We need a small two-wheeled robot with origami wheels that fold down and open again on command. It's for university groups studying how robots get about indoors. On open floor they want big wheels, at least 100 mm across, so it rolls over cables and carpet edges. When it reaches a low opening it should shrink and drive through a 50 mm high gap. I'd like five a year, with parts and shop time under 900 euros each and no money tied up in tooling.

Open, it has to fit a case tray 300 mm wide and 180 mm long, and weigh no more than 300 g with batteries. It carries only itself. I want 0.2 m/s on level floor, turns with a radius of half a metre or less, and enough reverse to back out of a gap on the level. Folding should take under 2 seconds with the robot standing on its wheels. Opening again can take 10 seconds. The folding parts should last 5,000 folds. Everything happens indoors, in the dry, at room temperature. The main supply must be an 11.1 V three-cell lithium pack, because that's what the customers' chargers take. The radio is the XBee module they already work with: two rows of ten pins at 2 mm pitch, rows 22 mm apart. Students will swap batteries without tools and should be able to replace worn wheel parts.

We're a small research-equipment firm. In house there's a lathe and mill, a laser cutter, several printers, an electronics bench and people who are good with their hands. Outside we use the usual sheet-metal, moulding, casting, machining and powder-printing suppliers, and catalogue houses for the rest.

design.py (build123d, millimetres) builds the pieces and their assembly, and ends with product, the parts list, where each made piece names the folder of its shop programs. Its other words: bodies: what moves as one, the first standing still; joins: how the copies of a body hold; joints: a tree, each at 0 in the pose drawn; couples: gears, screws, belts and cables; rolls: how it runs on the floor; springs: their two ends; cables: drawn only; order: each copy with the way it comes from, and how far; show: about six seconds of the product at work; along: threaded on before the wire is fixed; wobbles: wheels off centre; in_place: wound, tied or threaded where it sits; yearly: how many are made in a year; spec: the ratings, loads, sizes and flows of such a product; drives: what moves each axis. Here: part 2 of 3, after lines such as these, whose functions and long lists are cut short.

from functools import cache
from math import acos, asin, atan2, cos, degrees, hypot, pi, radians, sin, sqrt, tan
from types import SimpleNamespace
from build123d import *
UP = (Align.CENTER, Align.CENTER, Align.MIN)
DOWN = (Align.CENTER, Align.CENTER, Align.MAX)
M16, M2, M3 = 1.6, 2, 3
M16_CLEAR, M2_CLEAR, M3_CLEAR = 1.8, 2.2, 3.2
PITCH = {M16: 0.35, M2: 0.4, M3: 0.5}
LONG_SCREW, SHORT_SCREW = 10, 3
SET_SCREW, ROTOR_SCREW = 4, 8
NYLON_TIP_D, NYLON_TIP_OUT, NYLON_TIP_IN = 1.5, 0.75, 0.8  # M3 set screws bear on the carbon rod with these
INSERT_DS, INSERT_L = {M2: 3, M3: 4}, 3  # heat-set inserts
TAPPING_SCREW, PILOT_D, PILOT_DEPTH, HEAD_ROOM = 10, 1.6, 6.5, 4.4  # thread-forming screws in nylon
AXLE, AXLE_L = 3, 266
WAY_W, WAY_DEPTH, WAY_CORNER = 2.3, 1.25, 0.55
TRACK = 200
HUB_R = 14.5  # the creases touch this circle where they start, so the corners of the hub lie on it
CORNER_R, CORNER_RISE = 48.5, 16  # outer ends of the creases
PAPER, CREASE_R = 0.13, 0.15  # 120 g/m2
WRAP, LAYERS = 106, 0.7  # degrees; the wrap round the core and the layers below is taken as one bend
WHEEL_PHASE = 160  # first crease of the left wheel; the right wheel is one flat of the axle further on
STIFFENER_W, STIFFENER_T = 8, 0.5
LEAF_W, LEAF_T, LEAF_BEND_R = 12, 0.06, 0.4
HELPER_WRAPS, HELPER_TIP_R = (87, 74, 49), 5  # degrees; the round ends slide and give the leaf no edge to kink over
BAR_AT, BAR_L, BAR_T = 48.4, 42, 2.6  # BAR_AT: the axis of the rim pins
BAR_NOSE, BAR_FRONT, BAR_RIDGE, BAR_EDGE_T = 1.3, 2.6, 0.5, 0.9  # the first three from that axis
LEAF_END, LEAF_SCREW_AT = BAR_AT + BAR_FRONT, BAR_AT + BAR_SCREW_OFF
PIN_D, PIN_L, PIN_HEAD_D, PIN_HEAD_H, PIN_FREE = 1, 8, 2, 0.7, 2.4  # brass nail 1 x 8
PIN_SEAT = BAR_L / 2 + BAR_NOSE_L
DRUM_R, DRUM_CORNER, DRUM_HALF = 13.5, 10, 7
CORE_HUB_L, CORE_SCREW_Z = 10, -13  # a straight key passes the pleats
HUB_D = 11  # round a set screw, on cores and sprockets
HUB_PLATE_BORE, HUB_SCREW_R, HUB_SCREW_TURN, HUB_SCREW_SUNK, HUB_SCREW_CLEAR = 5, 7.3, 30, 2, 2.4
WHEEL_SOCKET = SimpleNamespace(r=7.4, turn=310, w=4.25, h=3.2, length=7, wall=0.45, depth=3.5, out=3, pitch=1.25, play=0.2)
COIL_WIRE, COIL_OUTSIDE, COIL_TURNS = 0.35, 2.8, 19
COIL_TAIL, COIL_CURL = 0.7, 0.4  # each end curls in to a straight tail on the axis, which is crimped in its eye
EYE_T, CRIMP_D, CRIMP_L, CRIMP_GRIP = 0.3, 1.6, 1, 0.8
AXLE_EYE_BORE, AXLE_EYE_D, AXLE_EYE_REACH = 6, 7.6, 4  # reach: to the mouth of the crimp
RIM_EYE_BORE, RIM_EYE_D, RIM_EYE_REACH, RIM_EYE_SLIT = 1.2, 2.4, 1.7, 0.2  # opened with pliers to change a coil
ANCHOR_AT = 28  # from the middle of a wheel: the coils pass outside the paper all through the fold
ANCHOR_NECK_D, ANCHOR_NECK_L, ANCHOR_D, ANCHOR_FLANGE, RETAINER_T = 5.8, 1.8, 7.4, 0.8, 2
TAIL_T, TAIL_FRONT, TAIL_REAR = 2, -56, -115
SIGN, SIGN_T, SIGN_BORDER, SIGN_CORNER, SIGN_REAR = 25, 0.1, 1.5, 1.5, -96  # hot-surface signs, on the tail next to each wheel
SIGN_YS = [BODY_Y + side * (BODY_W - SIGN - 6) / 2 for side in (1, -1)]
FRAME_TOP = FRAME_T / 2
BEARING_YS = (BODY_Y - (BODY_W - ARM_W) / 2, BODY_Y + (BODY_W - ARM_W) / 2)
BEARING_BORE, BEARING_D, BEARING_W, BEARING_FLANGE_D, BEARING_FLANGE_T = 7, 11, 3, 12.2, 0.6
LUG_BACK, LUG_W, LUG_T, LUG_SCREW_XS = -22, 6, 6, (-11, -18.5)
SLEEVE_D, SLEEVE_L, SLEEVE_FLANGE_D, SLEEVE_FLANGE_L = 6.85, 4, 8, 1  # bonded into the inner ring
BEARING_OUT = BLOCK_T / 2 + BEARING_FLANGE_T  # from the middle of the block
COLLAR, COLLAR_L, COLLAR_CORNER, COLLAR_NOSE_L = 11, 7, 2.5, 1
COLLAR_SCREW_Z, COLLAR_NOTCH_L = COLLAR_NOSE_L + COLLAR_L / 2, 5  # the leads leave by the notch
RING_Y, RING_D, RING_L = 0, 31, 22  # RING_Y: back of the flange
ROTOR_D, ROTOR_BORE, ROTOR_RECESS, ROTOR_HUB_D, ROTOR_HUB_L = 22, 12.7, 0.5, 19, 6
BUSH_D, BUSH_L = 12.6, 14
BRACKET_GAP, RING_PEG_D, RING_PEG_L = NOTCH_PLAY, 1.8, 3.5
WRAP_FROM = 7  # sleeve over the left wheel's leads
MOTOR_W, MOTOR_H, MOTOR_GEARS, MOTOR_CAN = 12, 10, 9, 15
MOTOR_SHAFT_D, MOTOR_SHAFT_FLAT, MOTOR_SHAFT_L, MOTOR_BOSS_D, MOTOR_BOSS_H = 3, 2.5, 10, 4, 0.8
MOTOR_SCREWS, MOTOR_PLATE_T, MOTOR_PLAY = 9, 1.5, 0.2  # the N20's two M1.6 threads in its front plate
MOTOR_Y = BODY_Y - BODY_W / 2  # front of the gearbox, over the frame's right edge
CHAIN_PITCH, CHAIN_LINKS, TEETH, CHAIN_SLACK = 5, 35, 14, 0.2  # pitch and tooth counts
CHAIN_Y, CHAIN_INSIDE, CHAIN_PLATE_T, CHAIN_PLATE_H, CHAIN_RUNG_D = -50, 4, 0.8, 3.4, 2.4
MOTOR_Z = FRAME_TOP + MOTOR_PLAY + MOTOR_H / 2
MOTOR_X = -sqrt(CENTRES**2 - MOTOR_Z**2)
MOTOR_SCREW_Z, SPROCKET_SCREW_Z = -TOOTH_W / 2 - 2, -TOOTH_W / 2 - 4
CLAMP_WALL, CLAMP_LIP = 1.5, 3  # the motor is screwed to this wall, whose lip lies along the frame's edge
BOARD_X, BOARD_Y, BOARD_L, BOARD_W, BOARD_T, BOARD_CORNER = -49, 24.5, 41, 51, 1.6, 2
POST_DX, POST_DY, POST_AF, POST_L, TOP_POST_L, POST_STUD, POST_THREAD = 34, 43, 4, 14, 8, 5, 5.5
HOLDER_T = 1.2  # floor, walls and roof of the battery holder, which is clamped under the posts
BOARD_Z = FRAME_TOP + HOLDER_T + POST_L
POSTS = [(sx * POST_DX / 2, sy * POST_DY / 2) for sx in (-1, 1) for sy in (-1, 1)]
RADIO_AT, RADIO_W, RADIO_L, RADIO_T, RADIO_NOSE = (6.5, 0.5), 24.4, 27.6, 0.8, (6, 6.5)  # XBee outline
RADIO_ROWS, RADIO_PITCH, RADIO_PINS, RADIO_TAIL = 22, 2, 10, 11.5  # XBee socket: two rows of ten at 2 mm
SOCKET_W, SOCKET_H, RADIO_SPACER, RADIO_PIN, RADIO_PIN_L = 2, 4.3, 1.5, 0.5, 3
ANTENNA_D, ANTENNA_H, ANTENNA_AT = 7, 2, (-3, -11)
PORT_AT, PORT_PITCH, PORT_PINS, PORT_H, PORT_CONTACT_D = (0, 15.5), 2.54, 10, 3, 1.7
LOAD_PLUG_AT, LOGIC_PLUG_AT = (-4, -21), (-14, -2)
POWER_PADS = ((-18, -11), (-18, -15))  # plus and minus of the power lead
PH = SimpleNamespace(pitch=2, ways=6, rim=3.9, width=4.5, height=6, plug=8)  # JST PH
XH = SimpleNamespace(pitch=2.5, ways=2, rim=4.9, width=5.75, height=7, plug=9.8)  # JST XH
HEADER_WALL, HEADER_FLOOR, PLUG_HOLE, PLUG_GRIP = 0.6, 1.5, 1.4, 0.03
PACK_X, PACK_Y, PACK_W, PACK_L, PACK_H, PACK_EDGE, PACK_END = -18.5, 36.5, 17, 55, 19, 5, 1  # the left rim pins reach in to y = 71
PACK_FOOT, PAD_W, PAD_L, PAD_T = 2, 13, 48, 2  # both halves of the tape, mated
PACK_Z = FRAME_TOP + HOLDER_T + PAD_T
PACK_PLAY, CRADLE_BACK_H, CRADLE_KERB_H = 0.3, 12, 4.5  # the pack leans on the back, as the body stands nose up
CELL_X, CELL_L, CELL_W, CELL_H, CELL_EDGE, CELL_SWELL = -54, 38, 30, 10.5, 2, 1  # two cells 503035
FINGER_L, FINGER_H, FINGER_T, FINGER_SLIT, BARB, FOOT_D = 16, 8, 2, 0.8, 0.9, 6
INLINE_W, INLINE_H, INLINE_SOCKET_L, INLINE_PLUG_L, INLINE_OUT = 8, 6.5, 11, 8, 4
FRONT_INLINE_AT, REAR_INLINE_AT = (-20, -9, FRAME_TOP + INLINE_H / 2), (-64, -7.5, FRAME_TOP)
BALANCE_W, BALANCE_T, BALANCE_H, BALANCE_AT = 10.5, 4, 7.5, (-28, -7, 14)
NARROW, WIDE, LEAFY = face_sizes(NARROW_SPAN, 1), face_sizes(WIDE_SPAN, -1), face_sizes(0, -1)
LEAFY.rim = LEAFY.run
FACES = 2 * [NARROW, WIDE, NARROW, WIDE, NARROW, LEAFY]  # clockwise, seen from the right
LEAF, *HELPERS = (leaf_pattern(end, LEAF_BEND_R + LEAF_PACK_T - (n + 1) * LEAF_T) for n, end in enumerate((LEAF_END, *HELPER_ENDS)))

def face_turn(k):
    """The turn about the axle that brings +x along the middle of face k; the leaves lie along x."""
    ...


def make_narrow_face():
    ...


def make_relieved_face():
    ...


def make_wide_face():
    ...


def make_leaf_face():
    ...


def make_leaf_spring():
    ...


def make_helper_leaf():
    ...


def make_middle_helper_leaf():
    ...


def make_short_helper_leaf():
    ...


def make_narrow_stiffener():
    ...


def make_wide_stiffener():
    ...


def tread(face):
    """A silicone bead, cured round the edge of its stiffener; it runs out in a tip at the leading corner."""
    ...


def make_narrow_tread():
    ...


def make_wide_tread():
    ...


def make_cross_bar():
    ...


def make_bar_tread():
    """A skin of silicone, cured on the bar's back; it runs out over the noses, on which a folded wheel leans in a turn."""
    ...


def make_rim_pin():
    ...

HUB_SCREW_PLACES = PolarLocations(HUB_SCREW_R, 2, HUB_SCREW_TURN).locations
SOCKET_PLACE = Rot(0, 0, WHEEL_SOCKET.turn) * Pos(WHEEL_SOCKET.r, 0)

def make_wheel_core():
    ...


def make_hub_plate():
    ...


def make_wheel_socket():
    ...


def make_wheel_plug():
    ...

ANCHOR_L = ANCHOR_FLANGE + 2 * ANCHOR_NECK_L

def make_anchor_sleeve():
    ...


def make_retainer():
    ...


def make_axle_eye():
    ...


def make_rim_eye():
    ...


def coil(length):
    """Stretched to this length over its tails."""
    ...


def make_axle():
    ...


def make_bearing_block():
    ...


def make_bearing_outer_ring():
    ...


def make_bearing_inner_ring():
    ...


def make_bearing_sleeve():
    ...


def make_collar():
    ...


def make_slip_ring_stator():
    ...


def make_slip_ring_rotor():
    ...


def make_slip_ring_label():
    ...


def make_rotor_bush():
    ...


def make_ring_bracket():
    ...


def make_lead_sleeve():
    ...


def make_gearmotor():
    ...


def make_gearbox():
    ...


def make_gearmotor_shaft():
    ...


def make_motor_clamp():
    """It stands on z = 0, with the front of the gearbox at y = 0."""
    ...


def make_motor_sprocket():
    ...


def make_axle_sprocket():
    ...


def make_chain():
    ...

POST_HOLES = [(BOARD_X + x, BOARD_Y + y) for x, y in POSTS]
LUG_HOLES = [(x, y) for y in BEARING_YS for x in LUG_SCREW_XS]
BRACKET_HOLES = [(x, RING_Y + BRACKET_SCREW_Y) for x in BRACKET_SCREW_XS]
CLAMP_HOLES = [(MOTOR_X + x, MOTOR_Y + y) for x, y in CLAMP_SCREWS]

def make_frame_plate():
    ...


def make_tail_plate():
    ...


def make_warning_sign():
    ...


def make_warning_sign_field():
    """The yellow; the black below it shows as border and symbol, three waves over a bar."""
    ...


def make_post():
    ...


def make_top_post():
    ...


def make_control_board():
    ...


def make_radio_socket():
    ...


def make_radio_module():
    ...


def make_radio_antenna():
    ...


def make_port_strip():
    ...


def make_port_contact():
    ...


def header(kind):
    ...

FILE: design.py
def plug(kind):
    length = (kind.ways - 1) * kind.pitch + kind.rim
    with BuildPart() as housing:
        Box(length - 2 * HEADER_WALL + PLUG_GRIP, kind.width - 2 * HEADER_WALL + PLUG_GRIP, kind.plug - HEADER_FLOOR, align=UP)
        with Locations((0, HEADER_WALL - kind.width / 2, 2)):
            Box(kind.pitch - 0.2, 2 * HEADER_WALL, kind.plug - HEADER_FLOOR - 2, align=UP)  # key
        with Locations((0, 0, kind.plug - HEADER_FLOOR)):
            Box(length, kind.width - 2 * HEADER_WALL, 1, align=DOWN)  # finger rim
            with GridLocations(kind.pitch, 0, kind.ways, 1):
                Box(PLUG_HOLE, PLUG_HOLE, 3, align=DOWN, mode=Mode.SUBTRACT)
    return housing.part


def make_load_header():
    return header(PH)


def make_load_plug():
    return plug(PH)


def make_logic_header():
    return header(XH)


def make_logic_plug():
    return plug(XH)


def make_inline_socket():
    with BuildPart() as socket:
        Box(INLINE_W, INLINE_H, INLINE_SOCKET_L, align=UP)
        chamfer(socket.edges().filter_by(Axis.Z).group_by(Axis.Y)[-1], 0.6)
        with Locations((0, 0, INLINE_SOCKET_L)):
            Box(INLINE_W - 2, INLINE_H - 2, INLINE_PLUG_L - INLINE_OUT, align=DOWN, mode=Mode.SUBTRACT)
        with GridLocations(XH.pitch, 0, 2, 1):
            Box(PLUG_HOLE, PLUG_HOLE, 3, align=UP, mode=Mode.SUBTRACT)
        with Locations((XH.pitch / 2, 0)):
            Box(INLINE_W, 2 * PLUG_HOLE, 2, align=(Align.MAX, Align.CENTER, Align.MIN), mode=Mode.SUBTRACT)  # side entry
    return socket.part


def make_inline_plug():
    with BuildPart() as housing:
        Box(INLINE_W - 2 + PLUG_GRIP, INLINE_H - 2 + PLUG_GRIP, INLINE_PLUG_L - INLINE_OUT, align=DOWN)
        Box(INLINE_W - 0.6, INLINE_H - 0.6, INLINE_OUT, align=UP)
        with Locations((0, 0, INLINE_OUT)):
            with GridLocations(XH.pitch, 0, 2, 1):
                Box(PLUG_HOLE, PLUG_HOLE, 3, align=DOWN, mode=Mode.SUBTRACT)
    return housing.part


def make_balance_plug():
    with BuildPart() as housing:  # JST XH, four ways
        Box(BALANCE_W, BALANCE_T, BALANCE_H, align=UP)
        Box(BALANCE_W + 2, BALANCE_T, 1, align=UP)
        with Locations((0, 0, BALANCE_H)):
            with GridLocations(XH.pitch, 0, 4, 1):
                Box(1, 1, 3, align=DOWN, mode=Mode.SUBTRACT)
    return housing.part


def pack_section(inside=0.0):
    with BuildSketch() as section:
        with Locations((0, PACK_H / 2)):
            Rectangle(PACK_W - 2 * inside, PACK_H - 2 * inside)
        fillet(section.vertices().group_by(Axis.Y)[-1], PACK_EDGE - inside)
        fillet(section.vertices().group_by(Axis.Y)[0], PACK_FOOT - inside)
    return section.sketch


def make_power_pack():
    with BuildPart() as pack:
        with BuildSketch(Plane.XZ):
            add(pack_section())
        extrude(amount=PACK_L / 2, both=True)
        fillet(pack.edges().group_by(Axis.Y)[-1], PACK_FOOT - 0.2)
    return pack.part


def make_pack_end():
    with BuildPart() as tape:
        with BuildSketch(Plane.XZ):
            add(pack_section(0.5))
        extrude(amount=PACK_END)
    return tape.part


def make_power_pack_pad():
    with BuildPart() as tape:
        Box(PAD_W, PAD_L, PAD_T, align=UP)
    return tape.part


def make_logic_pack():
    with BuildPart() as pack:
        Box(CELL_L, CELL_W, CELL_H, align=UP)
        fillet(pack.edges().filter_by(Axis.X), CELL_EDGE)
    return pack.part


def make_battery_holder():
    """Pocket and cradle on one floor, in the frame's x and y. The pocket's roof keeps the board's pins off the pack"""
    inside, height = CELL_W / 2 + PACK_PLAY, CELL_H + CELL_SWELL
    outside, rear, front = inside + FINGER_T, CELL_X - CELL_L / 2, CELL_X + CELL_L / 2 + PACK_PLAY
    mouth, root = BOARD_X - BOARD_L / 2, rear + FINGER_L
    cradle_w, cradle_l = PACK_W + 2 * PACK_PLAY, PACK_L + PACK_PLAY
    from_rear, from_right = (Align.MIN, Align.CENTER, Align.MIN), (Align.CENTER, Align.MIN, Align.MIN)
    with BuildPart() as holder:
        with BuildSketch():
            with Locations((BOARD_X, BOARD_Y)):
                RectangleRounded(POST_DX + FOOT_D, POST_DY + FOOT_D, FOOT_D / 2)
            with Locations(((front + PACK_X) / 2, BOARD_Y)):
                Rectangle(PACK_X - front, 2 * inside)
            with Locations(*POST_HOLES):
                Circle(M2_CLEAR / 2, mode=Mode.SUBTRACT)
        extrude(amount=HOLDER_T)
        with Locations((mouth, BOARD_Y)):
            Box(front + HOLDER_T - mouth, 2 * outside, height + HOLDER_T, align=from_rear)
            Box(front - mouth, 2 * inside, height, align=from_rear, mode=Mode.SUBTRACT)
            with Locations((0, 0, HOLDER_T)):
                Box(root - mouth, 2 * outside, FINGER_H + 2 * FINGER_SLIT, align=from_rear, mode=Mode.SUBTRACT)
        with BuildSketch(Plane((0, BOARD_Y, HOLDER_T + FINGER_SLIT))):  # two fingers, whose barbs give way at 45 degrees both in and out
            catch = rear + PACK_PLAY / 2
            barb = [(catch - 2 * BARB, inside), (catch - BARB, inside - BARB), (catch, inside)]
            Polygon(*barb, (root, inside), (root, outside), (barb[0][0], outside), align=None)
            mirror(about=Plane.XZ)
        extrude(amount=FINGER_H)
        with Locations((PACK_X, PACK_Y - PACK_L / 2)):
            Box(cradle_w + 2 * HOLDER_T, cradle_l + HOLDER_T, HOLDER_T + CRADLE_BACK_H, align=from_right)
            with Locations((0, 0, HOLDER_T)):
                Box(cradle_w, cradle_l, PACK_H, align=from_right, mode=Mode.SUBTRACT)
            with Locations((cradle_w / 2, 0, HOLDER_T + CRADLE_KERB_H)):
                Box(cradle_w, cradle_l + HOLDER_T, PACK_H, align=from_right, mode=Mode.SUBTRACT)
        with Locations(*LUG_HOLES):  # over the tips of the bearing block's screws
            Cylinder(M2_CLEAR / 2, HOLDER_T, align=UP, mode=Mode.SUBTRACT)
    return holder.part


def pan_screw(d, length):
    """ISO 7045, with its cross recess."""
    height = 0.8 * d
    with BuildPart() as screw:
        Cylinder(d, height, align=UP)
        fillet(screw.edges().sort_by(Axis.Z)[-1], 0.55 * height)
        with Locations((0, 0, height)):
            Box(d, 0.22 * d, 0.6 * height, align=DOWN, mode=Mode.SUBTRACT)
            Box(0.22 * d, d, 0.6 * height, align=DOWN, mode=Mode.SUBTRACT)
        Cylinder(d / 2, length, align=DOWN)
        chamfer(screw.edges().sort_by(Axis.Z)[0], 0.12 * d)
    return screw.part


def make_motor_set_screw():
    """ISO 4026 M2."""
    with BuildPart() as screw:
        Cylinder(M2 / 2, SET_SCREW, align=DOWN)
        chamfer(screw.edges().sort_by(Axis.Z)[0], 0.24)
        with BuildSketch():
            RegularPolygon(0.45, 6, major_radius=False)
        extrude(amount=-1.2, mode=Mode.SUBTRACT)
    return screw.part


def soft_set_screw(length):
    """M3; the end of its nylon tip lies at z = 0."""
    with BuildPart() as screw:
        with Locations((0, 0, NYLON_TIP_OUT)):
            Cylinder(M3 / 2, length - NYLON_TIP_OUT, align=UP)
            chamfer(screw.edges().filter_by(GeomType.CIRCLE), 0.3)
            Cylinder(NYLON_TIP_D / 2, NYLON_TIP_IN, align=UP, mode=Mode.SUBTRACT)
        with BuildSketch(Plane.XY.offset(length)):
            RegularPolygon(0.75, 6, major_radius=False)
        extrude(amount=-1.2, mode=Mode.SUBTRACT)
    return screw.part


def make_nylon_tip():
    with BuildPart() as tip:
        Cylinder(NYLON_TIP_D / 2, NYLON_TIP_OUT + NYLON_TIP_IN, align=UP)
        chamfer(tip.edges().sort_by(Axis.Z)[0], 0.12)
    return tip.part


def tapping_screw(d, length):
    """Thread-forming pan head screw."""
    height, point = 0.83 * d, 0.8 * d
    with BuildPart() as screw:
        Cylinder(0.95 * d, height, align=UP)
        fillet(screw.edges().sort_by(Axis.Z)[-1], 0.35 * d)
        with Locations((0, 0, height)):
            Box(d, 0.22 * d, 0.6 * height, align=DOWN, mode=Mode.SUBTRACT)
            Box(0.22 * d, d, 0.6 * height, align=DOWN, mode=Mode.SUBTRACT)
        Cylinder(d / 2, length - point, align=DOWN)
        with Locations((0, 0, -length)):
            Cone(0.1 * d, d / 2, point, align=UP)
    return screw.part


def insert(size):
    with BuildPart() as bush:
        Cylinder(INSERT_DS[size] / 2, INSERT_L, align=DOWN)
        Hole(size / 2)
    return bush.part


# ---- Places. On the axle, z points to the right side (-y)


def at(place, *point):
    return (place * Pos(*point)).position


def toward(place, *way):
    return (place * Pos(*way)).position - place.position


def on_face(k):
    return face_turn(k) * Pos(0, -FACES[k].chord) * Rot(90 - FACES[k].side * FACES[k].lean, 0, 0)


def on_rim(face):
    """A stiffener lies on the outer side of a narrow face and the inner side of a wide one."""
    return Pos(0, 0, face.side * (PAPER + STIFFENER_T) / 2 - STIFFENER_T / 2)


AXLE_TURN = WHEEL_PHASE - degrees(acos(HUB_R / CORNER_R)) - 90
SIDES = {"left": (TRACK / 2, 0), "right": (-TRACK / 2, 90)}
# The robot stands on its lowest tread and on the rear edge of its tail
AXLE_Z = -min((Rot(0, 0, AXLE_TURN + turn) * on_face(k) * on_rim(face) * tread(face)).bounding_box().min.Y for _, turn in SIDES.values() for k, face in enumerate(FACES) if face is not LEAFY)
TAIL_DROP = FRAME_TOP + TAIL_T
TILT = degrees(asin(AXLE_Z / hypot(TAIL_REAR, TAIL_DROP)) - atan2(TAIL_DROP, -TAIL_REAR))
BODY = Pos(0, 0, AXLE_Z) * Rot(0, -TILT, 0)
BOARD = BODY * Pos(BOARD_X, BOARD_Y, BOARD_Z + BOARD_T)
OVER, RADIAL = Rot(180, 0, 0), Rot(0, 90, 0)


def on_axle(y, outward=False):
    """outward: z points away from the middle of the robot."""
    place = Pos(0, y, AXLE_Z) * Rot(90, 0, 0) * Rot(0, 0, AXLE_TURN)
    return place * OVER if outward and y > 0 else place


def across(x, y, z=0.0):
    return BODY * Pos(x, y, z) * Rot(90, 0, 0)


WHEELS = {side: on_axle(y) * Rot(0, 0, turn) for side, (y, turn) in SIDES.items()}
ALL_FACES = [(side, k, face, WHEELS[side] * on_face(k)) for side in SIDES for k, face in enumerate(FACES)]
NARROWS, WIDES, LEAFIES = ([place for _, _, face, place in ALL_FACES if face is kind] for kind in (NARROW, WIDE, LEAFY))
RELIEVED = NARROWS[2::3]
PLAIN = [place for n, place in enumerate(NARROWS) if n % 3 < 2]
LEAVES = [place * Pos(0, 0, -(PAPER + LEAF_T) / 2) for place in LEAFIES]
BARS = [place * Pos(BAR_AT, 0, (PAPER + BAR_T) / 2) for place in LEAFIES]
ANCHOR_YS = [y + end * ANCHOR_AT for y, _ in SIDES.values() for end in (-1, 1)]
WHEEL_SOCKETS = {side: WHEELS[side] * SOCKET_PLACE * turn * Pos(0, 0, DRUM_HALF) for side, turn in zip(SIDES, (Location(), OVER))}  # mouths inboard


def coil_places(bar, end):
    """Axle eye, rim eye and coil at one end of a cross bar, with the coil's length."""
    wheel = list(WHEELS.values())[bar // 2]
    pin = BARS[bar] * Pos(0, end * (PIN_SEAT + PIN_FREE / 2))
    groove = wheel * Pos(0, 0, end * ANCHOR_AT + (bar % 2 - 0.5) * (ANCHOR_FLANGE + ANCHOR_NECK_L))
    aim = lambda origin, axis, target: Location(Plane(origin, z_dir=axis, x_dir=(target - origin) - axis * (target - origin).dot(axis)))
    axle_eye, rim_eye = aim(groove.position, toward(wheel, 0, 0, 1), pin.position), aim(pin.position, toward(pin, 0, 1, 0), groove.position)
    start, finish = at(axle_eye, AXLE_EYE_REACH - COIL_TAIL, 0, 0), at(rim_eye, RIM_EYE_REACH - COIL_TAIL, 0, 0)
    return SimpleNamespace(bar=bar, axle_eye=axle_eye, rim_eye=rim_eye, start=start, finish=finish, place=Location(Plane(start, z_dir=finish - start)), length=(finish - start).length)


COILS = [coil_places(bar, end) for end in (-1, 1) for bar in range(len(BARS))]  # four on the left ends of the bars, then four on the right ends

CHAIN_SLANT = degrees(atan2(MOTOR_Z, MOTOR_X))
CHAIN_START = (AXLE_TURN - TILT - CHAIN_SLANT - 90) * TEETH / 360 % 1
MOTOR_TURN = CHAIN_SLANT - 90 + (CHAIN_START - CHAIN_LINKS / 2) % 1 * 360 / TEETH
MOTOR = across(MOTOR_X, MOTOR_Y, MOTOR_Z)
MOTOR_SPROCKET = across(MOTOR_X, CHAIN_Y, MOTOR_Z) * Rot(0, 0, MOTOR_TURN)
COLLAR_PLACE = on_axle(BEARING_YS[1] + BEARING_OUT + SLEEVE_FLANGE_L, True)
ROTOR_SCREW_PLACE = on_axle(RING_Y + ROTOR_HUB_L / 2)
SET_SCREWS = [  # place, and how far out the hub's face lies
    (COLLAR_PLACE * Pos(0, 0, COLLAR_SCREW_Z), COLLAR / 2),
    (on_axle(CHAIN_Y) * Pos(0, 0, SPROCKET_SCREW_Z), HUB_D / 2),
    *[(wheel * Pos(0, 0, CORE_SCREW_Z), HUB_D / 2) for wheel in WHEELS.values()],
]
MOTOR_SET_SCREW = MOTOR_SPROCKET * Pos(0, 0, MOTOR_SCREW_Z)
ON_FLAT = Pos(AXLE / 2, 0) * RADIAL
RADIO = BOARD * Pos(*RADIO_AT, SOCKET_H)
LOAD_PLUG, LOGIC_PLUG = BOARD * Pos(*LOAD_PLUG_AT), BOARD * Pos(*LOGIC_PLUG_AT) * Rot(0, 0, 90)
INLINES = [BODY * Pos(*FRONT_INLINE_AT) * Rot(0, -90, 0) * Rot(0, 0, -90), BODY * Pos(*REAR_INLINE_AT)]
BALANCE = BODY * Pos(*BALANCE_AT) * Rot(0, 0, 60)
SIGNS = [BODY * Pos(SIGN_REAR, y, -FRAME_TOP) * Rot(0, 0, -90) for y in SIGN_YS]  # upright when seen from behind
under = lambda x, y: BODY * Pos(x, y, -FRAME_TOP) * OVER

if __name__ == "__main__":
    narrow_face, relieved_face, wide_face = make_narrow_face(), make_relieved_face(), make_wide_face()
    leaf_face, leaf_spring, bar_tread = make_leaf_face(), make_leaf_spring(), make_bar_tread()
    long_helper, middle_helper, short_helper = make_helper_leaf(), make_middle_helper_leaf(), make_short_helper_leaf()
    narrow_stiffener, wide_stiffener, narrow_tread, wide_tread = make_narrow_stiffener(), make_wide_stiffener(), make_narrow_tread(), make_wide_tread()
    cross_bar, rim_pin, wheel_core, hub_plate = make_cross_bar(), make_rim_pin(), make_wheel_core(), make_hub_plate()
    anchor_sleeve, retainer, axle_eye, rim_eye = make_anchor_sleeve(), make_retainer(), make_axle_eye(), make_rim_eye()
    sma_coil, wheel_socket, wheel_plug = coil(COILS[0].length), make_wheel_socket(), make_wheel_plug()
    block, outer_ring, inner_ring, sleeve = make_bearing_block(), make_bearing_outer_ring(), make_bearing_inner_ring(), make_bearing_sleeve()
    post, top_post, radio_socket, port_contact = make_post(), make_top_post(), make_radio_socket(), make_port_contact()
    inline_socket, inline_plug = make_inline_socket(), make_inline_plug()
    warning_sign, sign_field = make_warning_sign(), make_warning_sign_field()
    long_screw, short_screw, tapping = pan_screw(M2, LONG_SCREW), pan_screw(M16, SHORT_SCREW), tapping_screw(M2, TAPPING_SCREW)
    leaf_screw, hub_insert, grub, nylon_tip = tapping_screw(M16, SHORT_SCREW), insert(M3), soft_set_screw(SET_SCREW), make_nylon_tip()
    assembly = Compound(children=[
        BODY * Pos(0, 0, -FRAME_TOP) * make_frame_plate(),  # Frame plate-1
        BODY * Pos(0, 0, -TAIL_DROP) * make_tail_plate(),  # Tail plate-1
        *[place * warning_sign for place in SIGNS],  # Warning sign
        *[place * Pos(0, 0, SIGN_T) * sign_field for place in SIGNS],  # Warning sign field
        *[across(0, y) * block for y in BEARING_YS],  # Bearing block
        *[on_axle(y, True) * Pos(0, 0, BEARING_OUT - BEARING_W) * outer_ring for y in BEARING_YS],  # Bearing outer ring
        *[on_axle(y, True) * Pos(0, 0, BEARING_OUT - BEARING_W) * inner_ring for y in BEARING_YS],  # Bearing inner ring
        *[on_axle(y, True) * Pos(0, 0, BEARING_OUT) * Rot(0, 180, 0) * sleeve for y in BEARING_YS],  # Bearing sleeve
        on_axle(0) * make_axle(),  # Axle-1
        COLLAR_PLACE * make_collar(),  # Collar-1
        across(0, RING_Y) * make_slip_ring_stator(),  # Slip ring stator-1
        across(0, RING_Y) * make_slip_ring_label(),  # Slip ring label-1
        on_axle(RING_Y) * make_slip_ring_rotor(),  # Slip ring rotor-1
        on_axle(RING_Y + ROTOR_HUB_L - BUSH_L) * OVER * make_rotor_bush(),  # Rotor bush-1
        BODY * Pos(0, RING_Y + BRACKET_GAP) * make_ring_bracket(),  # Ring bracket-1
        on_axle(WRAP_FROM, True) * make_lead_sleeve(),  # Lead sleeve-1

        MOTOR * make_gearmotor(),  # Gearmotor-1
        MOTOR * make_gearbox(),  # Gearbox-1
        MOTOR * Rot(0, 0, MOTOR_TURN) * make_gearmotor_shaft(),  # Gearmotor shaft-1
        BODY * Pos(MOTOR_X, MOTOR_Y, FRAME_TOP) * make_motor_clamp(),  # Motor clamp-1
        MOTOR_SPROCKET * make_motor_sprocket(),  # Motor sprocket-1
        on_axle(CHAIN_Y) * make_axle_sprocket(),  # Axle sprocket-1
        across(0, CHAIN_Y) * Rot(0, 0, CHAIN_SLANT) * make_chain(),  # Chain-1
        *[wheel * wheel_core for wheel in WHEELS.values()],  # Wheel core
        *[wheel * hub_plate for wheel in WHEELS.values()],  # Hub plate
        *[place * wheel_socket for place in WHEEL_SOCKETS.values()],  # Wheel socket
        *[place * wheel_plug for place in WHEEL_SOCKETS.values()],  # Wheel plug
        *[place * narrow_face for place in PLAIN],  # Narrow face
        *[place * relieved_face for place in RELIEVED],  # Relieved face
        *[place * wide_face for place in WIDES],  # Wide face
        *[place * leaf_face for place in LEAFIES],  # Leaf face
        *[place * leaf_spring for place in LEAVES],  # Leaf spring
        *[place * Pos(0, 0, -LEAF_T) * long_helper for place in LEAVES],  # Helper leaf spring
        *[place * Pos(0, 0, -2 * LEAF_T) * middle_helper for place in LEAVES],  # Middle helper leaf spring
        *[place * Pos(0, 0, -3 * LEAF_T) * short_helper for place in LEAVES],  # Short helper leaf spring
        *[place * on_rim(NARROW) * narrow_stiffener for place in NARROWS],  # Narrow stiffener
        *[place * on_rim(WIDE) * wide_stiffener for place in WIDES],  # Wide stiffener
        *[place * on_rim(NARROW) * narrow_tread for place in NARROWS],  # Narrow tread
        *[place * on_rim(WIDE) * wide_tread for place in WIDES],  # Wide tread
        *[bar * cross_bar for bar in BARS],  # Cross bar
        *[bar * bar_tread for bar in BARS],  # Bar tread
        *[bar * Rot(-90 * end, 0, 0) * Pos(0, 0, PIN_SEAT + PIN_FREE) * rim_pin for end in (-1, 1) for bar in BARS],  # Rim pin
        *[on_axle(y) * Pos(0, 0, -ANCHOR_L / 2) * anchor_sleeve for y in ANCHOR_YS],  # Anchor sleeve
        *[on_axle(y) * Pos(0, 0, z) * retainer for y in ANCHOR_YS for z in (ANCHOR_L / 2, -ANCHOR_L / 2 - RETAINER_T)],  # Retainer
        *[c.axle_eye * axle_eye for c in COILS],  # Coil axle eye
        *[c.rim_eye * rim_eye for c in COILS],  # Coil rim eye
        *[c.place * sma_coil for c in COILS],  # SMA coil spring
        BODY * Pos(0, 0, FRAME_TOP) * make_battery_holder(),  # Battery holder-1
        *[BODY * Pos(x, y, FRAME_TOP + HOLDER_T) * post for x, y in POST_HOLES],  # Post
        *[BOARD * Pos(x, y) * top_post for x, y in POSTS],  # Top post
        BOARD * Pos(0, 0, -BOARD_T) * make_control_board(),  # Control board-1
        *[RADIO * Pos(side * RADIO_ROWS / 2, 0, -SOCKET_H) * radio_socket for side in (-1, 1)],  # Radio socket
        RADIO * make_radio_module(),  # Radio module-1
        RADIO * Pos(*ANTENNA_AT, RADIO_SPACER + RADIO_T) * make_radio_antenna(),  # Radio antenna-1
        BOARD * Pos(*PORT_AT) * make_port_strip(),  # Port strip-1
        *[BOARD * Pos(*PORT_AT) * place * port_contact for place in GridLocations(PORT_PITCH, 0, PORT_PINS, 1)],  # Port contact
        LOAD_PLUG * make_load_header(),  # Load header-1
        LOAD_PLUG * Pos(0, 0, HEADER_FLOOR) * make_load_plug(),  # Load plug-1
        LOGIC_PLUG * make_logic_header(),  # Logic header-1
        LOGIC_PLUG * Pos(0, 0, HEADER_FLOOR) * make_logic_plug(),  # Logic plug-1
        *[place * inline_socket for place in INLINES],  # Inline socket
        *[place * Pos(0, 0, INLINE_SOCKET_L) * inline_plug for place in INLINES],  # Inline plug
        BALANCE * make_balance_plug(),  # Balance plug-1
        BODY * Pos(PACK_X, PACK_Y, PACK_Z - PAD_T) * make_power_pack_pad(),  # Power pack pad-1
        BODY * Pos(PACK_X, PACK_Y, PACK_Z) * make_power_pack(),  # Power pack-1
        BODY * Pos(PACK_X, PACK_Y - PACK_L / 2, PACK_Z) * make_pack_end(),  # Power pack end tape-1
        BODY * Pos(CELL_X, BOARD_Y, FRAME_TOP) * make_logic_pack(),  # Logic pack-1
        *[under(x, y) * Pos(0, 0, TAIL_T if x < TAIL_FRONT else 0) * long_screw for x, y in POST_HOLES],  # Post screw
        *[under(x, y) * Pos(0, 0, LUG_T) * long_screw for x, y in LUG_HOLES],  # Block screw
        *[under(x, y) * tapping for x, y in BRACKET_HOLES],  # Bracket screw
        *[under(x, y) * tapping for x, y in CLAMP_HOLES],  # Clamp screw
        *[MOTOR * Pos(side * MOTOR_SCREWS / 2, 0, CLAMP_WALL) * short_screw for side in (-1, 1)],  # Motor screw, thread lock
        *[wheel * place * Pos(0, 0, DRUM_HALF - HUB_SCREW_SUNK) * tapping for wheel in WHEELS.values() for place in HUB_SCREW_PLACES],  # Hub screw
        *[place * Pos(LEAF_SCREW_AT, 0, -LEAF_T / 2) * OVER * leaf_screw for place in LEAVES],  # Leaf screw
        *[place * Pos(surface, 0) * RADIAL * hub_insert for place, surface in SET_SCREWS],  # Insert
        *[place * ON_FLAT * grub for place, _ in SET_SCREWS],  # Set screw, thread lock
        *[place * ON_FLAT * nylon_tip for place, _ in SET_SCREWS],  # Set screw tip
        ROTOR_SCREW_PLACE * ON_FLAT * soft_set_screw(ROTOR_SCREW),  # Rotor set screw, thread lock-1
        ROTOR_SCREW_PLACE * ON_FLAT * make_nylon_tip(),  # Rotor set screw tip-1
        MOTOR_SET_SCREW * Pos(HUB_D / 2, 0) * RADIAL * insert(M2),  # Motor sprocket insert-1
        MOTOR_SET_SCREW * Pos(MOTOR_SHAFT_FLAT - MOTOR_SHAFT_D / 2 + SET_SCREW, 0) * RADIAL * make_motor_set_screw(),  # Motor set screw, thread lock-1
    ])

# ---- Product


def copies(name, count, first=1):
    return [f"{name}-{n}" for n in range(first, first + count)]


def xyz(vector):
    return [round(value, 4) for value in vector]


def made(name, material, finish, **more):
    return {name: {"folder": name.lower().replace(" ", "_"), "material": material, "finish": finish, **more}}


def bought(name, article, finish, grams, **more):
    return {name: {"bought": article, "finish": finish, "grams": grams, **more}}


def thread(size, start, end, male=False):
    return {"male": male, "d": size, "pitch": PITCH[size], "from": start, "to": end}


def wrap_of(index, angle):
    """The hinge about which a face wraps by this angle and rights itself, so that it touches the layers round the hub again."""
    side, k, face, place = ALL_FACES[index]
    wrap = radians(angle / 2)
    bend = face.chord * tan(wrap) + LAYERS
    still_leaning = asin((face.run - 2 * bend) * tan(radians(face.span / 2)) / face.width)
    twist = face.side * (radians(face.lean) - still_leaning) / 2
    axis = Vector(sin(twist) * cos(wrap), sin(twist) * sin(wrap), cos(twist) * sin(wrap))
    turn = round(2 * degrees(atan2(axis.length, cos(twist) * cos(wrap))), 1)
    return {"at": xyz(at(place, bend, 0, 0)), "axis": xyz(toward(WHEELS[side] * face_turn(k), *axis.normalized())), "range": [0, turn]}


HELPER_NAMES = ("Helper leaf spring", "Middle helper leaf spring", "Short helper leaf spring")


def helper_of(index, n, layer):
    """One helper of leaf n, which lies on this face."""
    side, label = ALL_FACES[index][0], f"{n}{'abc'[layer]}"
    joint, wrap = f"{side} wheel, nested helper leaf {label}", wrap_of(index, HELPER_WRAPS[layer])
    return SimpleNamespace(copy=f"{HELPER_NAMES[layer]}-{n}", body=f"helper {label}", joint=joint, wrap=wrap, ratio=HELPER_WRAPS[layer] / WRAP)


def rim_of(index):
    """One face with what rides on its rim."""
    side, k, face, place = ALL_FACES[index]
    kind = "Narrow" if face is NARROW else "Wide" if face is WIDE else "Leaf"
    n = sum(other is face for _, _, other, _ in ALL_FACES[: index + 1])
    rim = SimpleNamespace(side=side, face=face, place=place, n=n, paper=f"{kind} face-{n}", body=f"{side} rim {k + 1}")
    if face is NARROW:
        rim.paper = f"Narrow face-{n - n // 3}" if n % 3 else f"Relieved face-{n // 3}"
    if face is LEAFY:
        rim.leaf, rim.helpers = f"Leaf spring-{n}", [helper_of(index, n, layer) for layer in range(len(HELPERS))]
        ends = (n, n + len(BARS))
        rim.parts = [f"Cross bar-{n}", f"Bar tread-{n}", f"Leaf screw-{n}", *[f"{name}-{i}" for name in ("Rim pin", "Coil rim eye") for i in ends]]
    else:
        rim.parts = [f"{kind} tread-{n}", f"{kind} stiffener-{n}"]
    rim.joint = f"{side} wheel, crease-tied {kind.lower()} face {n}"
    rim.leaf_joint = f"{side} fold" if k == FACES.index(LEAFY) else f"{side} wheel, crease-tied leaf spring"
    rim.wrap = wrap_of(index, WRAP)
    rim.angle = rim.wrap["range"][1]
    return rim


def wrapping(wrap, name, body, piece):
    return {"name": name, "type": "hinge", "on": "axle", "moves": body, **wrap, "flexes": piece}


RIMS = [rim_of(index) for index in range(len(ALL_FACES))]
LEAF_RIMS = [rim for rim in RIMS if rim.face is LEAFY]
TREAD_RIMS = [rim for rim in RIMS if rim.face is not LEAFY]
FOLDS = dict(zip(SIDES, LEAF_RIMS[::2]))
COIL_COPIES = copies("SMA coil spring", len(COILS))
# Each face has a flap glued along one neighbour, a leaf face along both and a relieved face none; each crease takes the next face with it, all round from the driven leaf
CREASES = [(rim, RIMS[i - i % len(FACES) + (i - 1) % len(FACES)]) for i, rim in enumerate(RIMS) if rim not in FOLDS.values()]
CORES = dict(zip(SIDES, copies("Wheel core", 2)))
HUBS = ["Collar-1", "Axle sprocket-1", *CORES.values()]
GRUBS, TIPS = copies("Set screw, thread lock", len(HUBS)), copies("Set screw tip", len(HUBS))

LEFT, RIGHT = [0, 1, 0], [0, -1, 0]
ABOVE, BELOW, FRONT = (xyz(toward(BODY, *way)) for way in ((0, 0, 1), (0, 0, -1), (1, 0, 0)))


def put(names, way=None, travel=20):
    step = {"put": [names] if isinstance(names, str) else names}
    return {**step, "from": xyz(way), "travel": travel} if way else step


def leaf_steps(rim):
    """Leaf, helpers, paper face and cross bar are put together on the bench, where a driver reaches the screw."""
    bar, screw, outer = rim.parts[0], rim.parts[2], toward(rim.place, 0, 0, 1)
    nested = [put(helper.copy, toward(rim.place, 1, 0, -1)) for helper in rim.helpers]
    return [put(rim.leaf), *nested, put(rim.paper, outer), put(f"@{bar}", outer), put(screw, -outer)]


def wheel_steps(side):
    """The core is the wheel's jig: its pegs place the faces while their flaps are glued, and its slots place the leaves."""
    w, rims = list(SIDES).index(side), [rim for rim in RIMS if rim.side == side]
    steps = [put(f"@{CORES[side]}")]
    steps += [put(rim.paper, RIGHT, 40) for rim in rims if rim in TREAD_RIMS]
    steps += [put(f"@{rim.parts[0]}", toward(rim.place, 1, 0, 0)) for rim in rims if rim in TREAD_RIMS]
    steps += [put(f"@{rim.leaf}", RIGHT, 50) for rim in rims if rim in LEAF_RIMS]
    steps += [put(f"Hub plate-{w + 1}", RIGHT, 30), put(copies("Hub screw", 2, 2 * w + 1), RIGHT, 30)]
    return [*steps, put(f"Wheel socket-{w + 1}", toward(WHEEL_SOCKETS[side], 0, 0, 1))]


def tighten(hub):
    n = HUBS.index(hub)
    return put([GRUBS[n], TIPS[n]], toward(SET_SCREWS[n][0], 1, 0, 0), 8)


def anchor_steps(anchor, way):
    """Retainer, coil, sleeve, coil and retainer go onto the axle from one of its ends."""
    travel = AXLE_L / 2 - abs(ANCHOR_YS[anchor]) + 10
    first = anchor // 2 * 2
    pair = [first + i + (0 if anchor % 2 else len(BARS)) for i in (1, 0)]
    coils = [[f"Coil axle eye-{i + 1}", COIL_COPIES[i], f"Coil rim eye-{i + 1}"] for i in pair]
    stack = [f"Retainer-{2 * anchor + 1}", coils[0], f"Anchor sleeve-{anchor + 1}", coils[1], f"Retainer-{2 * anchor + 2}"]
    return [put(part, way, travel) for part in (stack if way is LEFT else stack[::-1])]


SMA = f"SMA coil actuator, nickel-titanium wire {COIL_WIRE} of the 70 C grade, {COIL_OUTSIDE} mm outside x {COIL_TURNS} turns, 1.5 ohm, with crimped eyes"
MOTOR_UNIT = "micro metal gear motor N20, 12 V, 210:1, 57 rpm, brushed, suppressed by a varistor ring"
RING_UNIT = "through-bore slip ring, 12.7 bore, 6 circuits of 2 A"  # four circuits are used; the spare leads are cut short
BEARING_UNIT = "flanged ball bearing MF117ZZ, 7 x 11 x 3"
RADIO_UNIT = "XBee 2.4 GHz radio module, 3.3 V 50 mA"
PORT_UNIT = "turned-pin socket strip 1x10, 2.54 mm pitch"
SIGN_UNIT = f"self-adhesive vinyl sign, hot surface, ISO 7010 W017, {SIGN} mm wide"
PACK_UNIT = "lithium polymer battery 3S, 11.1 V, 450 mAh, with protection board for 6 A, power and balance leads"
SOFT_SCREW, SOFT_ROTOR_SCREW = (f"set screw with nylon tip M3 x {length}, socket 1.5" for length in (SET_SCREW, ROTOR_SCREW))
BLACK, WHITE, BEIGE, RED = "#1c1c1e plastic", "#ecebe6 plastic", "#d6d0bf plastic", "#d8281e plastic"
CARD, CARBON, SILICONE = "#e4e5f2 card", "#4b4d57 plastic", "#85868c rubber"

POWER_WIRE, SIGNAL_WIRE, FINE_WIRE = 1.3, 0.9, 0.7  # AWG 22 with a thin wall, 26 and 28
WAY_R = (AXLE + WAY_DEPTH) / 2
# Each circuit of the slip ring has one colour on stator and rotor: a wheel's supply and its switched return, on ways 3 to 6 of the load plug
RING_LEADS = {"left": ("yellow", "brown"), "right": ("green", "orange")}


def cable(d, colour, body, points, start=None, end=None):
    """A lead through the points; it leaves the first along start and meets the last along end."""
    ways = [b - a for a, b in zip([points[0], *points], [*points[1:], points[-1]])]
    ways[0], ways[-1] = start or ways[0], end or ways[-1]
    return {"d": d, "finish": f"{colour} plastic", "through": [[body, xyz(point), xyz(Vector(way).normalized())] for point, way in zip(points, ways)]}


def on_body(*points):
    return [at(BODY, *point) for point in points]


def plug_way(place, kind, n):
    return at(place, (n - (kind.ways + 1) / 2) * kind.pitch, 0, kind.plug - 1)


def body_cables():
    up, down, back = toward(BODY, 0, 0, 1), toward(BODY, 0, 0, -1), toward(BODY, -1, 0, 0)
    pack_end, pack_top, left = PACK_Y - PACK_L / 2 - PACK_END, PACK_Z + PACK_H, Vector(LEFT)
    plug_top = lambda n, way: at(INLINES[n], way * XH.pitch / 2, 0, INLINE_SOCKET_L + INLINE_OUT - 1)
    cables = []
    for way, colour, arch, logic in ((1, "red", "red", "white"), (-1, "black", "blue", "grey")):
        over = on_body((-18 + way, pack_end, pack_top - 2), (-18.5 + way, 2, 22.5), (-17 + way / 2, -5.5 - way, 16))
        cables.append(cable(POWER_WIRE, colour, "frame", [*over, at(INLINES[0], way * XH.pitch / 2, 0, 1)], up / 2 - left, back))
        rise = on_body((-40, -9 - way, 13), (-43, -5 - way, 27), (-56, 7, 34 + way), (-65 + way, 1, 32.5 + way))
        cables.append(cable(POWER_WIRE, arch, "frame", [plug_top(0, way), *rise, plug_top(1, way)], back, down))
        pad = POWER_PADS[way < 0]
        behind = on_body((-74 - way, -5, 6), (-76 - way, 2 + way, 18), (-72, BOARD_Y + pad[1] - 1, 25.5))
        cables.append(cable(POWER_WIRE, colour, "frame", [at(INLINES[1], -XH.pitch / 2, -way * POWER_WIRE / 2, 1), *behind, at(BOARD, *pad, 0)], back, down))
        sweep_round = on_body((CELL_X - CELL_L / 2, BOARD_Y - CELL_W / 3 + way, 7), (-79, 7 + way, 7), (-78 + way, -8, 12), (-73 + way, -10, 23), (-70 + way, 4, 30), (-64.5, 17 - way, 32 - way))
        cables.append(cable(POWER_WIRE, logic, "frame", [*sweep_round, plug_way(LOGIC_PLUG, XH, 1.5 - way / 2)], back, down))
        terminal = at(MOTOR, 4 * way, 0, -MOTOR_GEARS - MOTOR_CAN - 3)
        loop = on_body((-56 + way, -1, 29.5), (MOTOR_X + 3 * way, -6, 18), (MOTOR_X + 4 * way, -8.5, 9.5))
        cables.append(cable(SIGNAL_WIRE, colour, "frame", [plug_way(LOAD_PLUG, PH, 1.5 + way / 2), *loop, terminal], up, -left))
    for n, colour in enumerate(RING_LEADS["left"] + RING_LEADS["right"]):
        run = on_body((-51 + 1.5 * n, -2, 29.5), (-43 + n, -12 + n / 2, 18), (-30, -23 + n, 6), (-21, -23 + n, 4), (-RING_D / 2 + 0.8, -20.5 + n, 4))
        cables.append(cable(SIGNAL_WIRE, colour, "frame", [plug_way(LOAD_PLUG, PH, n + 3), *run], up, -back))
    for n, colour in enumerate(("black", "blue", "white", "red")):
        end = at(BALANCE, (n - 1.5) * XH.pitch, 0, BALANCE_H - 1)
        cables.append(cable(FINE_WIRE, colour, "frame", [*on_body((-24 + n, pack_end, pack_top - 3), (-27 + 1.2 * n, -1, 26.5 - n / 2)), end], up / 2 - left, down))
    return cables


def wheel_cables(side):
    """Two leads from the slip ring to the wheel's plug, two from its socket to the outboard eyes, a link along each cross bar and one between the inboard eyes."""
    w, middle, socket = list(SIDES).index(side), SIDES[side][0], WHEEL_SOCKETS[side]
    outward = 1 if middle > 0 else -1
    out, face = Vector(0, outward, 0), RING_Y - RING_L + ROTOR_RECESS
    inboard, outboard = [[COILS[i + 2 * w], COILS[i + 2 * w + 1]] for i in ((len(BARS), 0) if side == "left" else (0, len(BARS)))]
    round_hub = lambda r, turn, y: at(WHEELS[side] * Rot(0, 0, turn), r, 0, -outward * y)
    on_barrel = lambda c, way: at(c.axle_eye, AXLE_EYE_REACH - CRIMP_GRIP / 2, way * CRIMP_D / 2, 0)
    cables = []
    for c, way, colour, ring_colour in zip(outboard, (1, -1), ("yellow", "red"), RING_LEADS[side]):
        along = lambda *ys: [at(on_axle(y), way * WAY_W / 4, -outward * WAY_R, 0) for y in ys]
        if side == "left":  # back through the rotor, under the tape, and out by the collar's notch
            loop = [at(on_axle(y), way * x, -r, 0) for x, r, y in ((4, 7.5, face), (2.5, 5.5, face - 4.5), (1, 3, face))]
            bearing = BEARING_YS[1]
            run = [*loop, *along(face + 8, face + 12, RING_Y, 20, 35, bearing - 5, bearing, bearing + 6), at(COLLAR_PLACE, way * WAY_W / 4, COLLAR / 2, COLLAR_L)]
        else:
            run = [at(on_axle(face), way, 8.5, 0), *along(face - 10, BEARING_YS[0], MOTOR_Y - 5, CHAIN_Y, CHAIN_Y - 3), at(on_axle(CHAIN_Y - 10), 2 + way / 2, 4.5 - way / 2, 0)]
        turn = WHEEL_SOCKET.turn + 4 * way * outward
        pins = [at(socket, 0, way * WHEEL_SOCKET.pitch / 2, z) for z in (WHEEL_SOCKET.out - 1, 1 - WHEEL_SOCKET.length, -2 * DRUM_HALF)]
        cables.append(cable(SIGNAL_WIRE, ring_colour, "axle", [*run, round_hub(7, turn - 8, -ANCHOR_AT), round_hub(WHEEL_SOCKET.r, turn, -2 * DRUM_HALF), pins[0]], RIGHT, out))
        slack = [round_hub(10, 275 + 25 * way, 14), round_hub(11, 255 + 35 * way, ANCHOR_AT - 2)]
        cables.append(cable(SIGNAL_WIRE, colour, "axle", [*pins[1:], *slack, on_barrel(c, -way)], out, toward(c.axle_eye, 0, way, 0)))
    aside = round_hub(9, 80, -ANCHOR_AT)
    cables.append(cable(FINE_WIRE, "yellow", "axle", [on_barrel(inboard[0], 1), aside, on_barrel(inboard[1], -1)]))
    for bar in (2 * w, 2 * w + 1):
        ends = [at(COILS[bar + i].rim_eye, -RIM_EYE_D / 2, 0, 0) for i in (0, len(BARS))]
        half = [(BAR_NOSE + FINE_WIRE, PIN_SEAT - 1), (BAR_FRONT + FINE_WIRE / 2, BAR_L / 2), (BAR_FRONT + FINE_WIRE / 2, BAR_L / 2 - BAR_T)]
        edge = [at(BARS[bar], x, end * y, (BAR_EDGE_T - BAR_T) / 2) for end in (-1, 1) for x, y in half[::-end]]
        cables.append(cable(FINE_WIRE, "red", f"leaf tip {bar + 1}", [ends[0], *edge, ends[1]]))
    return cables


product = {
    "name": "Origami deformable-wheel robot",
    "yearly": 5,
    "pieces": {
        **made("Frame plate", "acrylic", BLACK),
        **made("Tail plate", "ABS", "#555555 plastic"),
        **made("Bearing block", "resin", WHITE),
        **made("Bearing sleeve", "resin", WHITE),
        **made("Collar", "PA12", BLACK),
        **made("Rotor bush", "resin", BLACK),
        **made("Ring bracket", "PA12", BLACK),
        **made("Motor clamp", "PA12", BLACK),
        **made("Battery holder", "PA12", BLACK),
        **made("Motor sprocket", "PA12", RED),
        **made("Axle sprocket", "PA12", RED),
        **made("Wheel core", "PA12", "#cfc8c0 plastic"),
        **made("Hub plate", "resin", "clear"),
        **made("Narrow face", "card", CARD, flexible=True),
        **made("Relieved face", "card", CARD, flexible=True),
        **made("Wide face", "card", CARD, flexible=True),
        **made("Leaf face", "card", CARD, flexible=True),
        **made("Leaf spring", "spring steel", "blackened steel", flexible=True),
        **made("Helper leaf spring", "spring steel", "blackened steel", flexible=True),
        **made("Middle helper leaf spring", "spring steel", "blackened steel", flexible=True),
        **made("Short helper leaf spring", "spring steel", "blackened steel", flexible=True),
        **made("Narrow stiffener", "phenolic laminate", CARBON),
        **made("Wide stiffener", "phenolic laminate", CARBON),
        **made("Narrow tread", "silicone", SILICONE),
        **made("Wide tread", "silicone", SILICONE),
        **made("Cross bar", "PA12", BLACK),
        **made("Bar tread", "silicone", "#dcdde6 rubber"),
        **made("Anchor sleeve", "resin", BLACK),
        **made("Control board", "FR4", BLACK),
        **bought("Axle", f"pultruded carbon fibre rod 3 x 3, {AXLE_L} long", BLACK, 3.5, material="carbon fibre"),
        **bought("Retainer", "silicone tube 3 x 7, cut 2 long", "black rubber", 0.07, material="silicone"),
        **bought("Bearing outer ring", BEARING_UNIT, "steel", 0.55, material="steel"),
        **bought("Bearing inner ring", BEARING_UNIT, "steel", 0.3, material="steel"),
        **bought("Slip ring stator", RING_UNIT, BLACK, 28),
        **bought("Slip ring label", RING_UNIT, WHITE, 0.1),
        **bought("Slip ring rotor", RING_UNIT, BLACK, 17, threads=[thread(M3, [ROTOR_BORE / 2, 0, -ROTOR_HUB_L / 2], [ROTOR_HUB_D / 2, 0, -ROTOR_HUB_L / 2])]),
        **bought("Lead sleeve", "self-adhesive rubber tape 19 x 0.5, wound round the leads", "black rubber", 1.5, material="rubber"),
        **bought("Gearmotor", MOTOR_UNIT, "zinc steel", 5.5, material="steel"),
        **bought("Gearbox", MOTOR_UNIT, "brass", 3, material="brass", threads=[thread(M16, [x, 0, 0], [x, 0, -MOTOR_PLATE_T]) for x in (-MOTOR_SCREWS / 2, MOTOR_SCREWS / 2)]),
        **bought("Gearmotor shaft", MOTOR_UNIT, "steel", 1.5, material="steel"),
        **bought("Chain", "acetal link chain, 5 mm pitch, 35 links", BLACK, 3, material="acetal"),
        **bought("Rim pin", "brass nail 1 x 8, round head 2", "brass", 0.06, material="brass"),
        **bought("Coil axle eye", SMA, "brass", 0.05, material="brass"),
        **bought("Coil rim eye", SMA, "brass", 0.02, material="brass"),
        **bought("SMA coil spring", SMA, "dark grey steel", 0.1, material="nickel-titanium", flexible=True),
        **bought("Wheel socket", "Molex PicoBlade 51047 wire-to-wire socket, 2 ways, 1.25 mm pitch, with AWG 26 contacts for 2.5 A", WHITE, 0.08),
        **bought("Wheel plug", "Molex PicoBlade 51021 plug, 2 ways, 1.25 mm pitch, with AWG 26 contacts for 2.5 A", WHITE, 0.05),
        **bought("Post", f"hexagon standoff M2 x {POST_L}, female-female, 4 across flats, nickel-plated brass", "nickel", 1.3, material="brass", threads=[thread(M2, [0, 0, 0], [0, 0, POST_L])]),
        **bought("Top post", "male-female hexagon standoff M2 x 8 + 5, 4 across flats, nickel-plated brass", "nickel", 0.9, material="brass", threads=[thread(M2, [0, 0, 0], [0, 0, -POST_STUD], True)]),
        **bought("Radio socket", "pin header, female 1x10, 2 mm pitch, 4.3 mm high", BLACK, 0.25),
        **bought("Radio module", RADIO_UNIT, "#3f5f90 plastic", 3.5),
        **bought("Radio antenna", RADIO_UNIT, "#8db4d8 plastic", 0.3),
        **bought("Port strip", PORT_UNIT, BLACK, 0.3),
        **bought("Port contact", PORT_UNIT, "tin", 0.05, material="brass"),
        **bought("Load header", "JST B6B-PH-K header, 6 ways, 2 A", WHITE, 0.4),
        **bought("Load plug", "JST PHR-6 plug, 6 ways, 2 A", WHITE, 0.4),
        **bought("Logic header", "JST B2B-XH-A header, 2 ways, 3 A", WHITE, 0.3),
        **bought("Logic plug", "JST XHP-2 plug, 2 ways, 3 A", WHITE, 0.3),
        **bought("Inline socket", "wire-to-wire socket, 2 ways, 2.5 mm pitch, with AWG 22 contacts for 5 A", BEIGE, 0.7),
        **bought("Inline plug", "wire-to-wire plug, 2 ways, 2.5 mm pitch, with AWG 22 contacts for 5 A", BEIGE, 0.5),
        **bought("Balance plug", "JST XHP-4 plug on the pack's balance lead", WHITE, 0.5),
        **bought("Warning sign", SIGN_UNIT, BLACK, 0.04),
        **bought("Warning sign field", SIGN_UNIT, "#f6c500 plastic", 0.02),
        **bought("Power pack", PACK_UNIT, "#e0242c plastic", 40),
        **bought("Power pack end tape", PACK_UNIT, BLACK, 0.3),
        **bought("Logic pack", "lithium polymer battery 2S, 7.4 V, 500 mAh, 38 x 30 x 10.5, with protection board", "#2a2a2e plastic", 23),
        **bought("Power pack pad", f"hook-and-loop tape, low profile, self-adhesive, {PAD_W} x {PAD_L}", "black fabric", 0.6, material="foam"),
        **bought("Set screw, thread lock", SOFT_SCREW, "blackened steel", 0.11, material="steel", threads=[thread(M3, [0, 0, SET_SCREW], [0, 0, NYLON_TIP_OUT], True)]),
        **bought("Set screw tip", SOFT_SCREW, WHITE, 0.003, material="PA6"),
        **bought("Rotor set screw, thread lock", SOFT_ROTOR_SCREW, "blackened steel", 0.33, material="steel", threads=[thread(M3, [0, 0, ROTOR_SCREW], [0, 0, NYLON_TIP_OUT], True)]),
        **bought("Rotor set screw tip", SOFT_ROTOR_SCREW, WHITE, 0.003, material="PA6"),
        "Post screw": {"bought": f"ISO7045 M2x{LONG_SCREW}"},
        "Block screw": {"bought": f"ISO7045 M2x{LONG_SCREW}"},
        "Bracket screw": {"bought": f"TAPPING 2x{TAPPING_SCREW}"},
        "Clamp screw": {"bought": f"TAPPING 2x{TAPPING_SCREW}"},
        "Hub screw": {"bought": f"TAPPING 2x{TAPPING_SCREW}"},
        "Motor screw, thread lock": {"bought": f"ISO7045 M1.6x{SHORT_SCREW}"},
        "Leaf screw": {"bought": f"TAPPING 1.6x{SHORT_SCREW}"},
        "Insert": {"bought": f"INSERT M3x{INSERT_L}"},
        "Motor sprocket insert": {"bought": f"INSERT M2x{INSERT_L}"},
        "Motor set screw, thread lock": {"bought": f"ISO4026 M2x{SET_SCREW}"},
    },
    "bodies": {
        "frame": ["Frame plate-1"],
        "axle": [
            "Axle-1", "Collar-1", "Slip ring rotor-1", "Rotor bush-1", "Rotor set screw, thread lock-1", "Rotor set screw tip-1", "Lead sleeve-1", "Axle sprocket-1",
            *GRUBS, *TIPS, *copies("Insert", len(HUBS)), *copies("Bearing inner ring", 2), *copies("Bearing sleeve", 2),
            *CORES.values(), *copies("Hub plate", 2), *copies("Hub screw", 4), *copies("Wheel socket", 2), *copies("Wheel plug", 2),
            *copies("Leaf spring", 4),
            *copies("Anchor sleeve", 4), *copies("Retainer", 8), *copies("Coil axle eye", 8), *COIL_COPIES,
        ],
        "motor shaft": ["Gearmotor shaft-1", "Motor sprocket-1", "Motor sprocket insert-1", "Motor set screw, thread lock-1"],
        **{rim.body: [rim.paper] + (rim.parts if rim in TREAD_RIMS else []) for rim in RIMS},
        **{f"leaf tip {rim.n}": rim.parts for rim in LEAF_RIMS},
        **{helper.body: [helper.copy] for rim in LEAF_RIMS for helper in rim.helpers},
    },

    "joins": [
        *[[f"Bearing outer ring-{n}", f"Bearing block-{n}", "press"] for n in (1, 2)],
        *[[f"Bearing sleeve-{n}", f"Bearing inner ring-{n}", "glue"] for n in (1, 2)],
        *[[name, "Axle-1", "press"] for name in copies("Retainer", 8)],
        *[[f"Insert-{n + 1}", hub, "press"] for n, hub in enumerate(HUBS)],
        ["Motor sprocket insert-1", "Motor sprocket-1", "press"],
        ["Lead sleeve-1", "Axle-1", "glue"],
        *[[rim.paper, CORES[rim.side], "glue"] for rim in TREAD_RIMS],
        *[[rim.parts[1], rim.paper, "glue"] for rim in TREAD_RIMS],
        *[[rim.parts[0], rim.parts[1], "overmould"] for rim in TREAD_RIMS],
        *[[rim.parts[1], rim.parts[0], "overmould"] for rim in LEAF_RIMS],
        # Glue lies on the hooks, and from 45 mm outward between leaf, paper and bar; in between, paper and strips slide on one another as they wrap
        *[[rim.paper, rim.leaf, "glue"] for rim in LEAF_RIMS],
        *[[strip, CORES[rim.side], "glue"] for rim in LEAF_RIMS for strip in (rim.leaf, *[helper.copy for helper in rim.helpers])],
        *[[f"Coil axle eye-{i + 1}", name, "crimp"] for i, name in enumerate(COIL_COPIES)],
        *[[f"Wheel socket-{n + 1}", name, "glue"] for n, name in enumerate(("Hub plate-1", CORES["right"]))],
        ["Power pack end tape-1", "Power pack-1", "glue"],
        *[[f"Warning sign-{n}", "Tail plate-1", "glue"] for n in (1, 2)],
        *[[f"Warning sign field-{n}", f"Warning sign-{n}", "glue"] for n in (1, 2)],
        *[[f"Rim pin-{i + 1}", f"Cross bar-{c.bar + 1}", "glue"] for i, c in enumerate(COILS)],
        *[[name, "Control board-1", "solder"] for name in (*copies("Radio socket", 2), *copies("Port contact", PORT_PINS), "Load header-1", "Logic header-1")],
        *[[name, "Port strip-1", "press"] for name in copies("Port contact", PORT_PINS)],
        # Radio and plugs are held by their contacts' springs and come out by hand
        *[["Radio module-1", socket, "press"] for socket in copies("Radio socket", 2)],
        ["Load plug-1", "Load header-1", "press"],
        ["Logic plug-1", "Logic header-1", "press"],
        *[[f"{pair} plug-{n}", f"{pair} socket-{n}", "press"] for pair in ("Inline", "Wheel") for n in (1, 2)],
        ["Logic pack-1", "Battery holder-1", "snap"],
        # The pad is two halves of hook-and-loop tape, which part to change the pack
        *[["Power pack pad-1", name, "glue"] for name in ("Power pack-1", "Battery holder-1")],
    ],
    "joints": [
        {"name": "axle", "type": "hinge", "on": "frame", "moves": "axle", "at": [0, 0, AXLE_Z], "axis": LEFT},
        {"name": "motor shaft", "type": "hinge", "on": "frame", "moves": "motor shaft", "at": xyz(MOTOR.position), "axis": LEFT},
        *[wrapping(rim.wrap, rim.leaf_joint, f"leaf tip {rim.n}", rim.leaf) for rim in LEAF_RIMS],
        *[wrapping(helper.wrap, helper.joint, helper.body, helper.copy) for rim in LEAF_RIMS for helper in rim.helpers],
        *[wrapping(rim.wrap, rim.joint, rim.body, rim.paper) for rim in RIMS],
    ],
    "couples": [
        {"follows": "motor shaft", "drive": "axle", "between": ["Motor sprocket-1", "Axle sprocket-1"], "belt": "Chain-1"},
        # The rest are no gears: glue and creases tie these pieces together, and a leaf presses its helpers down
        *[{"follows": rim.joint, "drive": rim.leaf_joint, "ratio": 1, "between": [rim.paper, rim.parts[0]]} for rim in FOLDS.values()],
        *[{"follows": rim.joint, "drive": other.joint, "ratio": rim.angle / other.angle, "between": [rim.paper, other.paper]} for rim, other in CREASES],
        *[{"follows": rim.leaf_joint, "drive": rim.joint, "ratio": 1, "between": [rim.parts[0], rim.paper]} for rim in LEAF_RIMS[1::2]],
        *[{"follows": helper.joint, "drive": rim.leaf_joint, "ratio": helper.ratio, "between": [helper.copy, rim.parts[0]]} for rim in LEAF_RIMS for helper in rim.helpers],
    ],
    "springs": [{"copy": name, "from": ["axle", xyz(c.start)], "to": [f"leaf tip {c.bar + 1}", xyz(c.finish)]} for name, c in zip(COIL_COPIES, COILS)],
    "drives": [
        {"joint": "axle", "by": ["Gearmotor-1", "Gearmotor shaft-1"], "rated": 0.042, "peak": 0.155, "speed": 340},
        *[{"joint": rim.leaf_joint, "by": [f"Coil axle eye-{rim.n}", f"Coil rim eye-{rim.n}"], "rated": 0.08, "peak": 0.09, "speed": 105} for rim in FOLDS.values()],
    ],
    "rolls": {"along": [1, 0, 0], "wheels": [["axle", *[rim.parts[0] for rim in TREAD_RIMS]]], "driven_by": "axle", "wobbles": True},
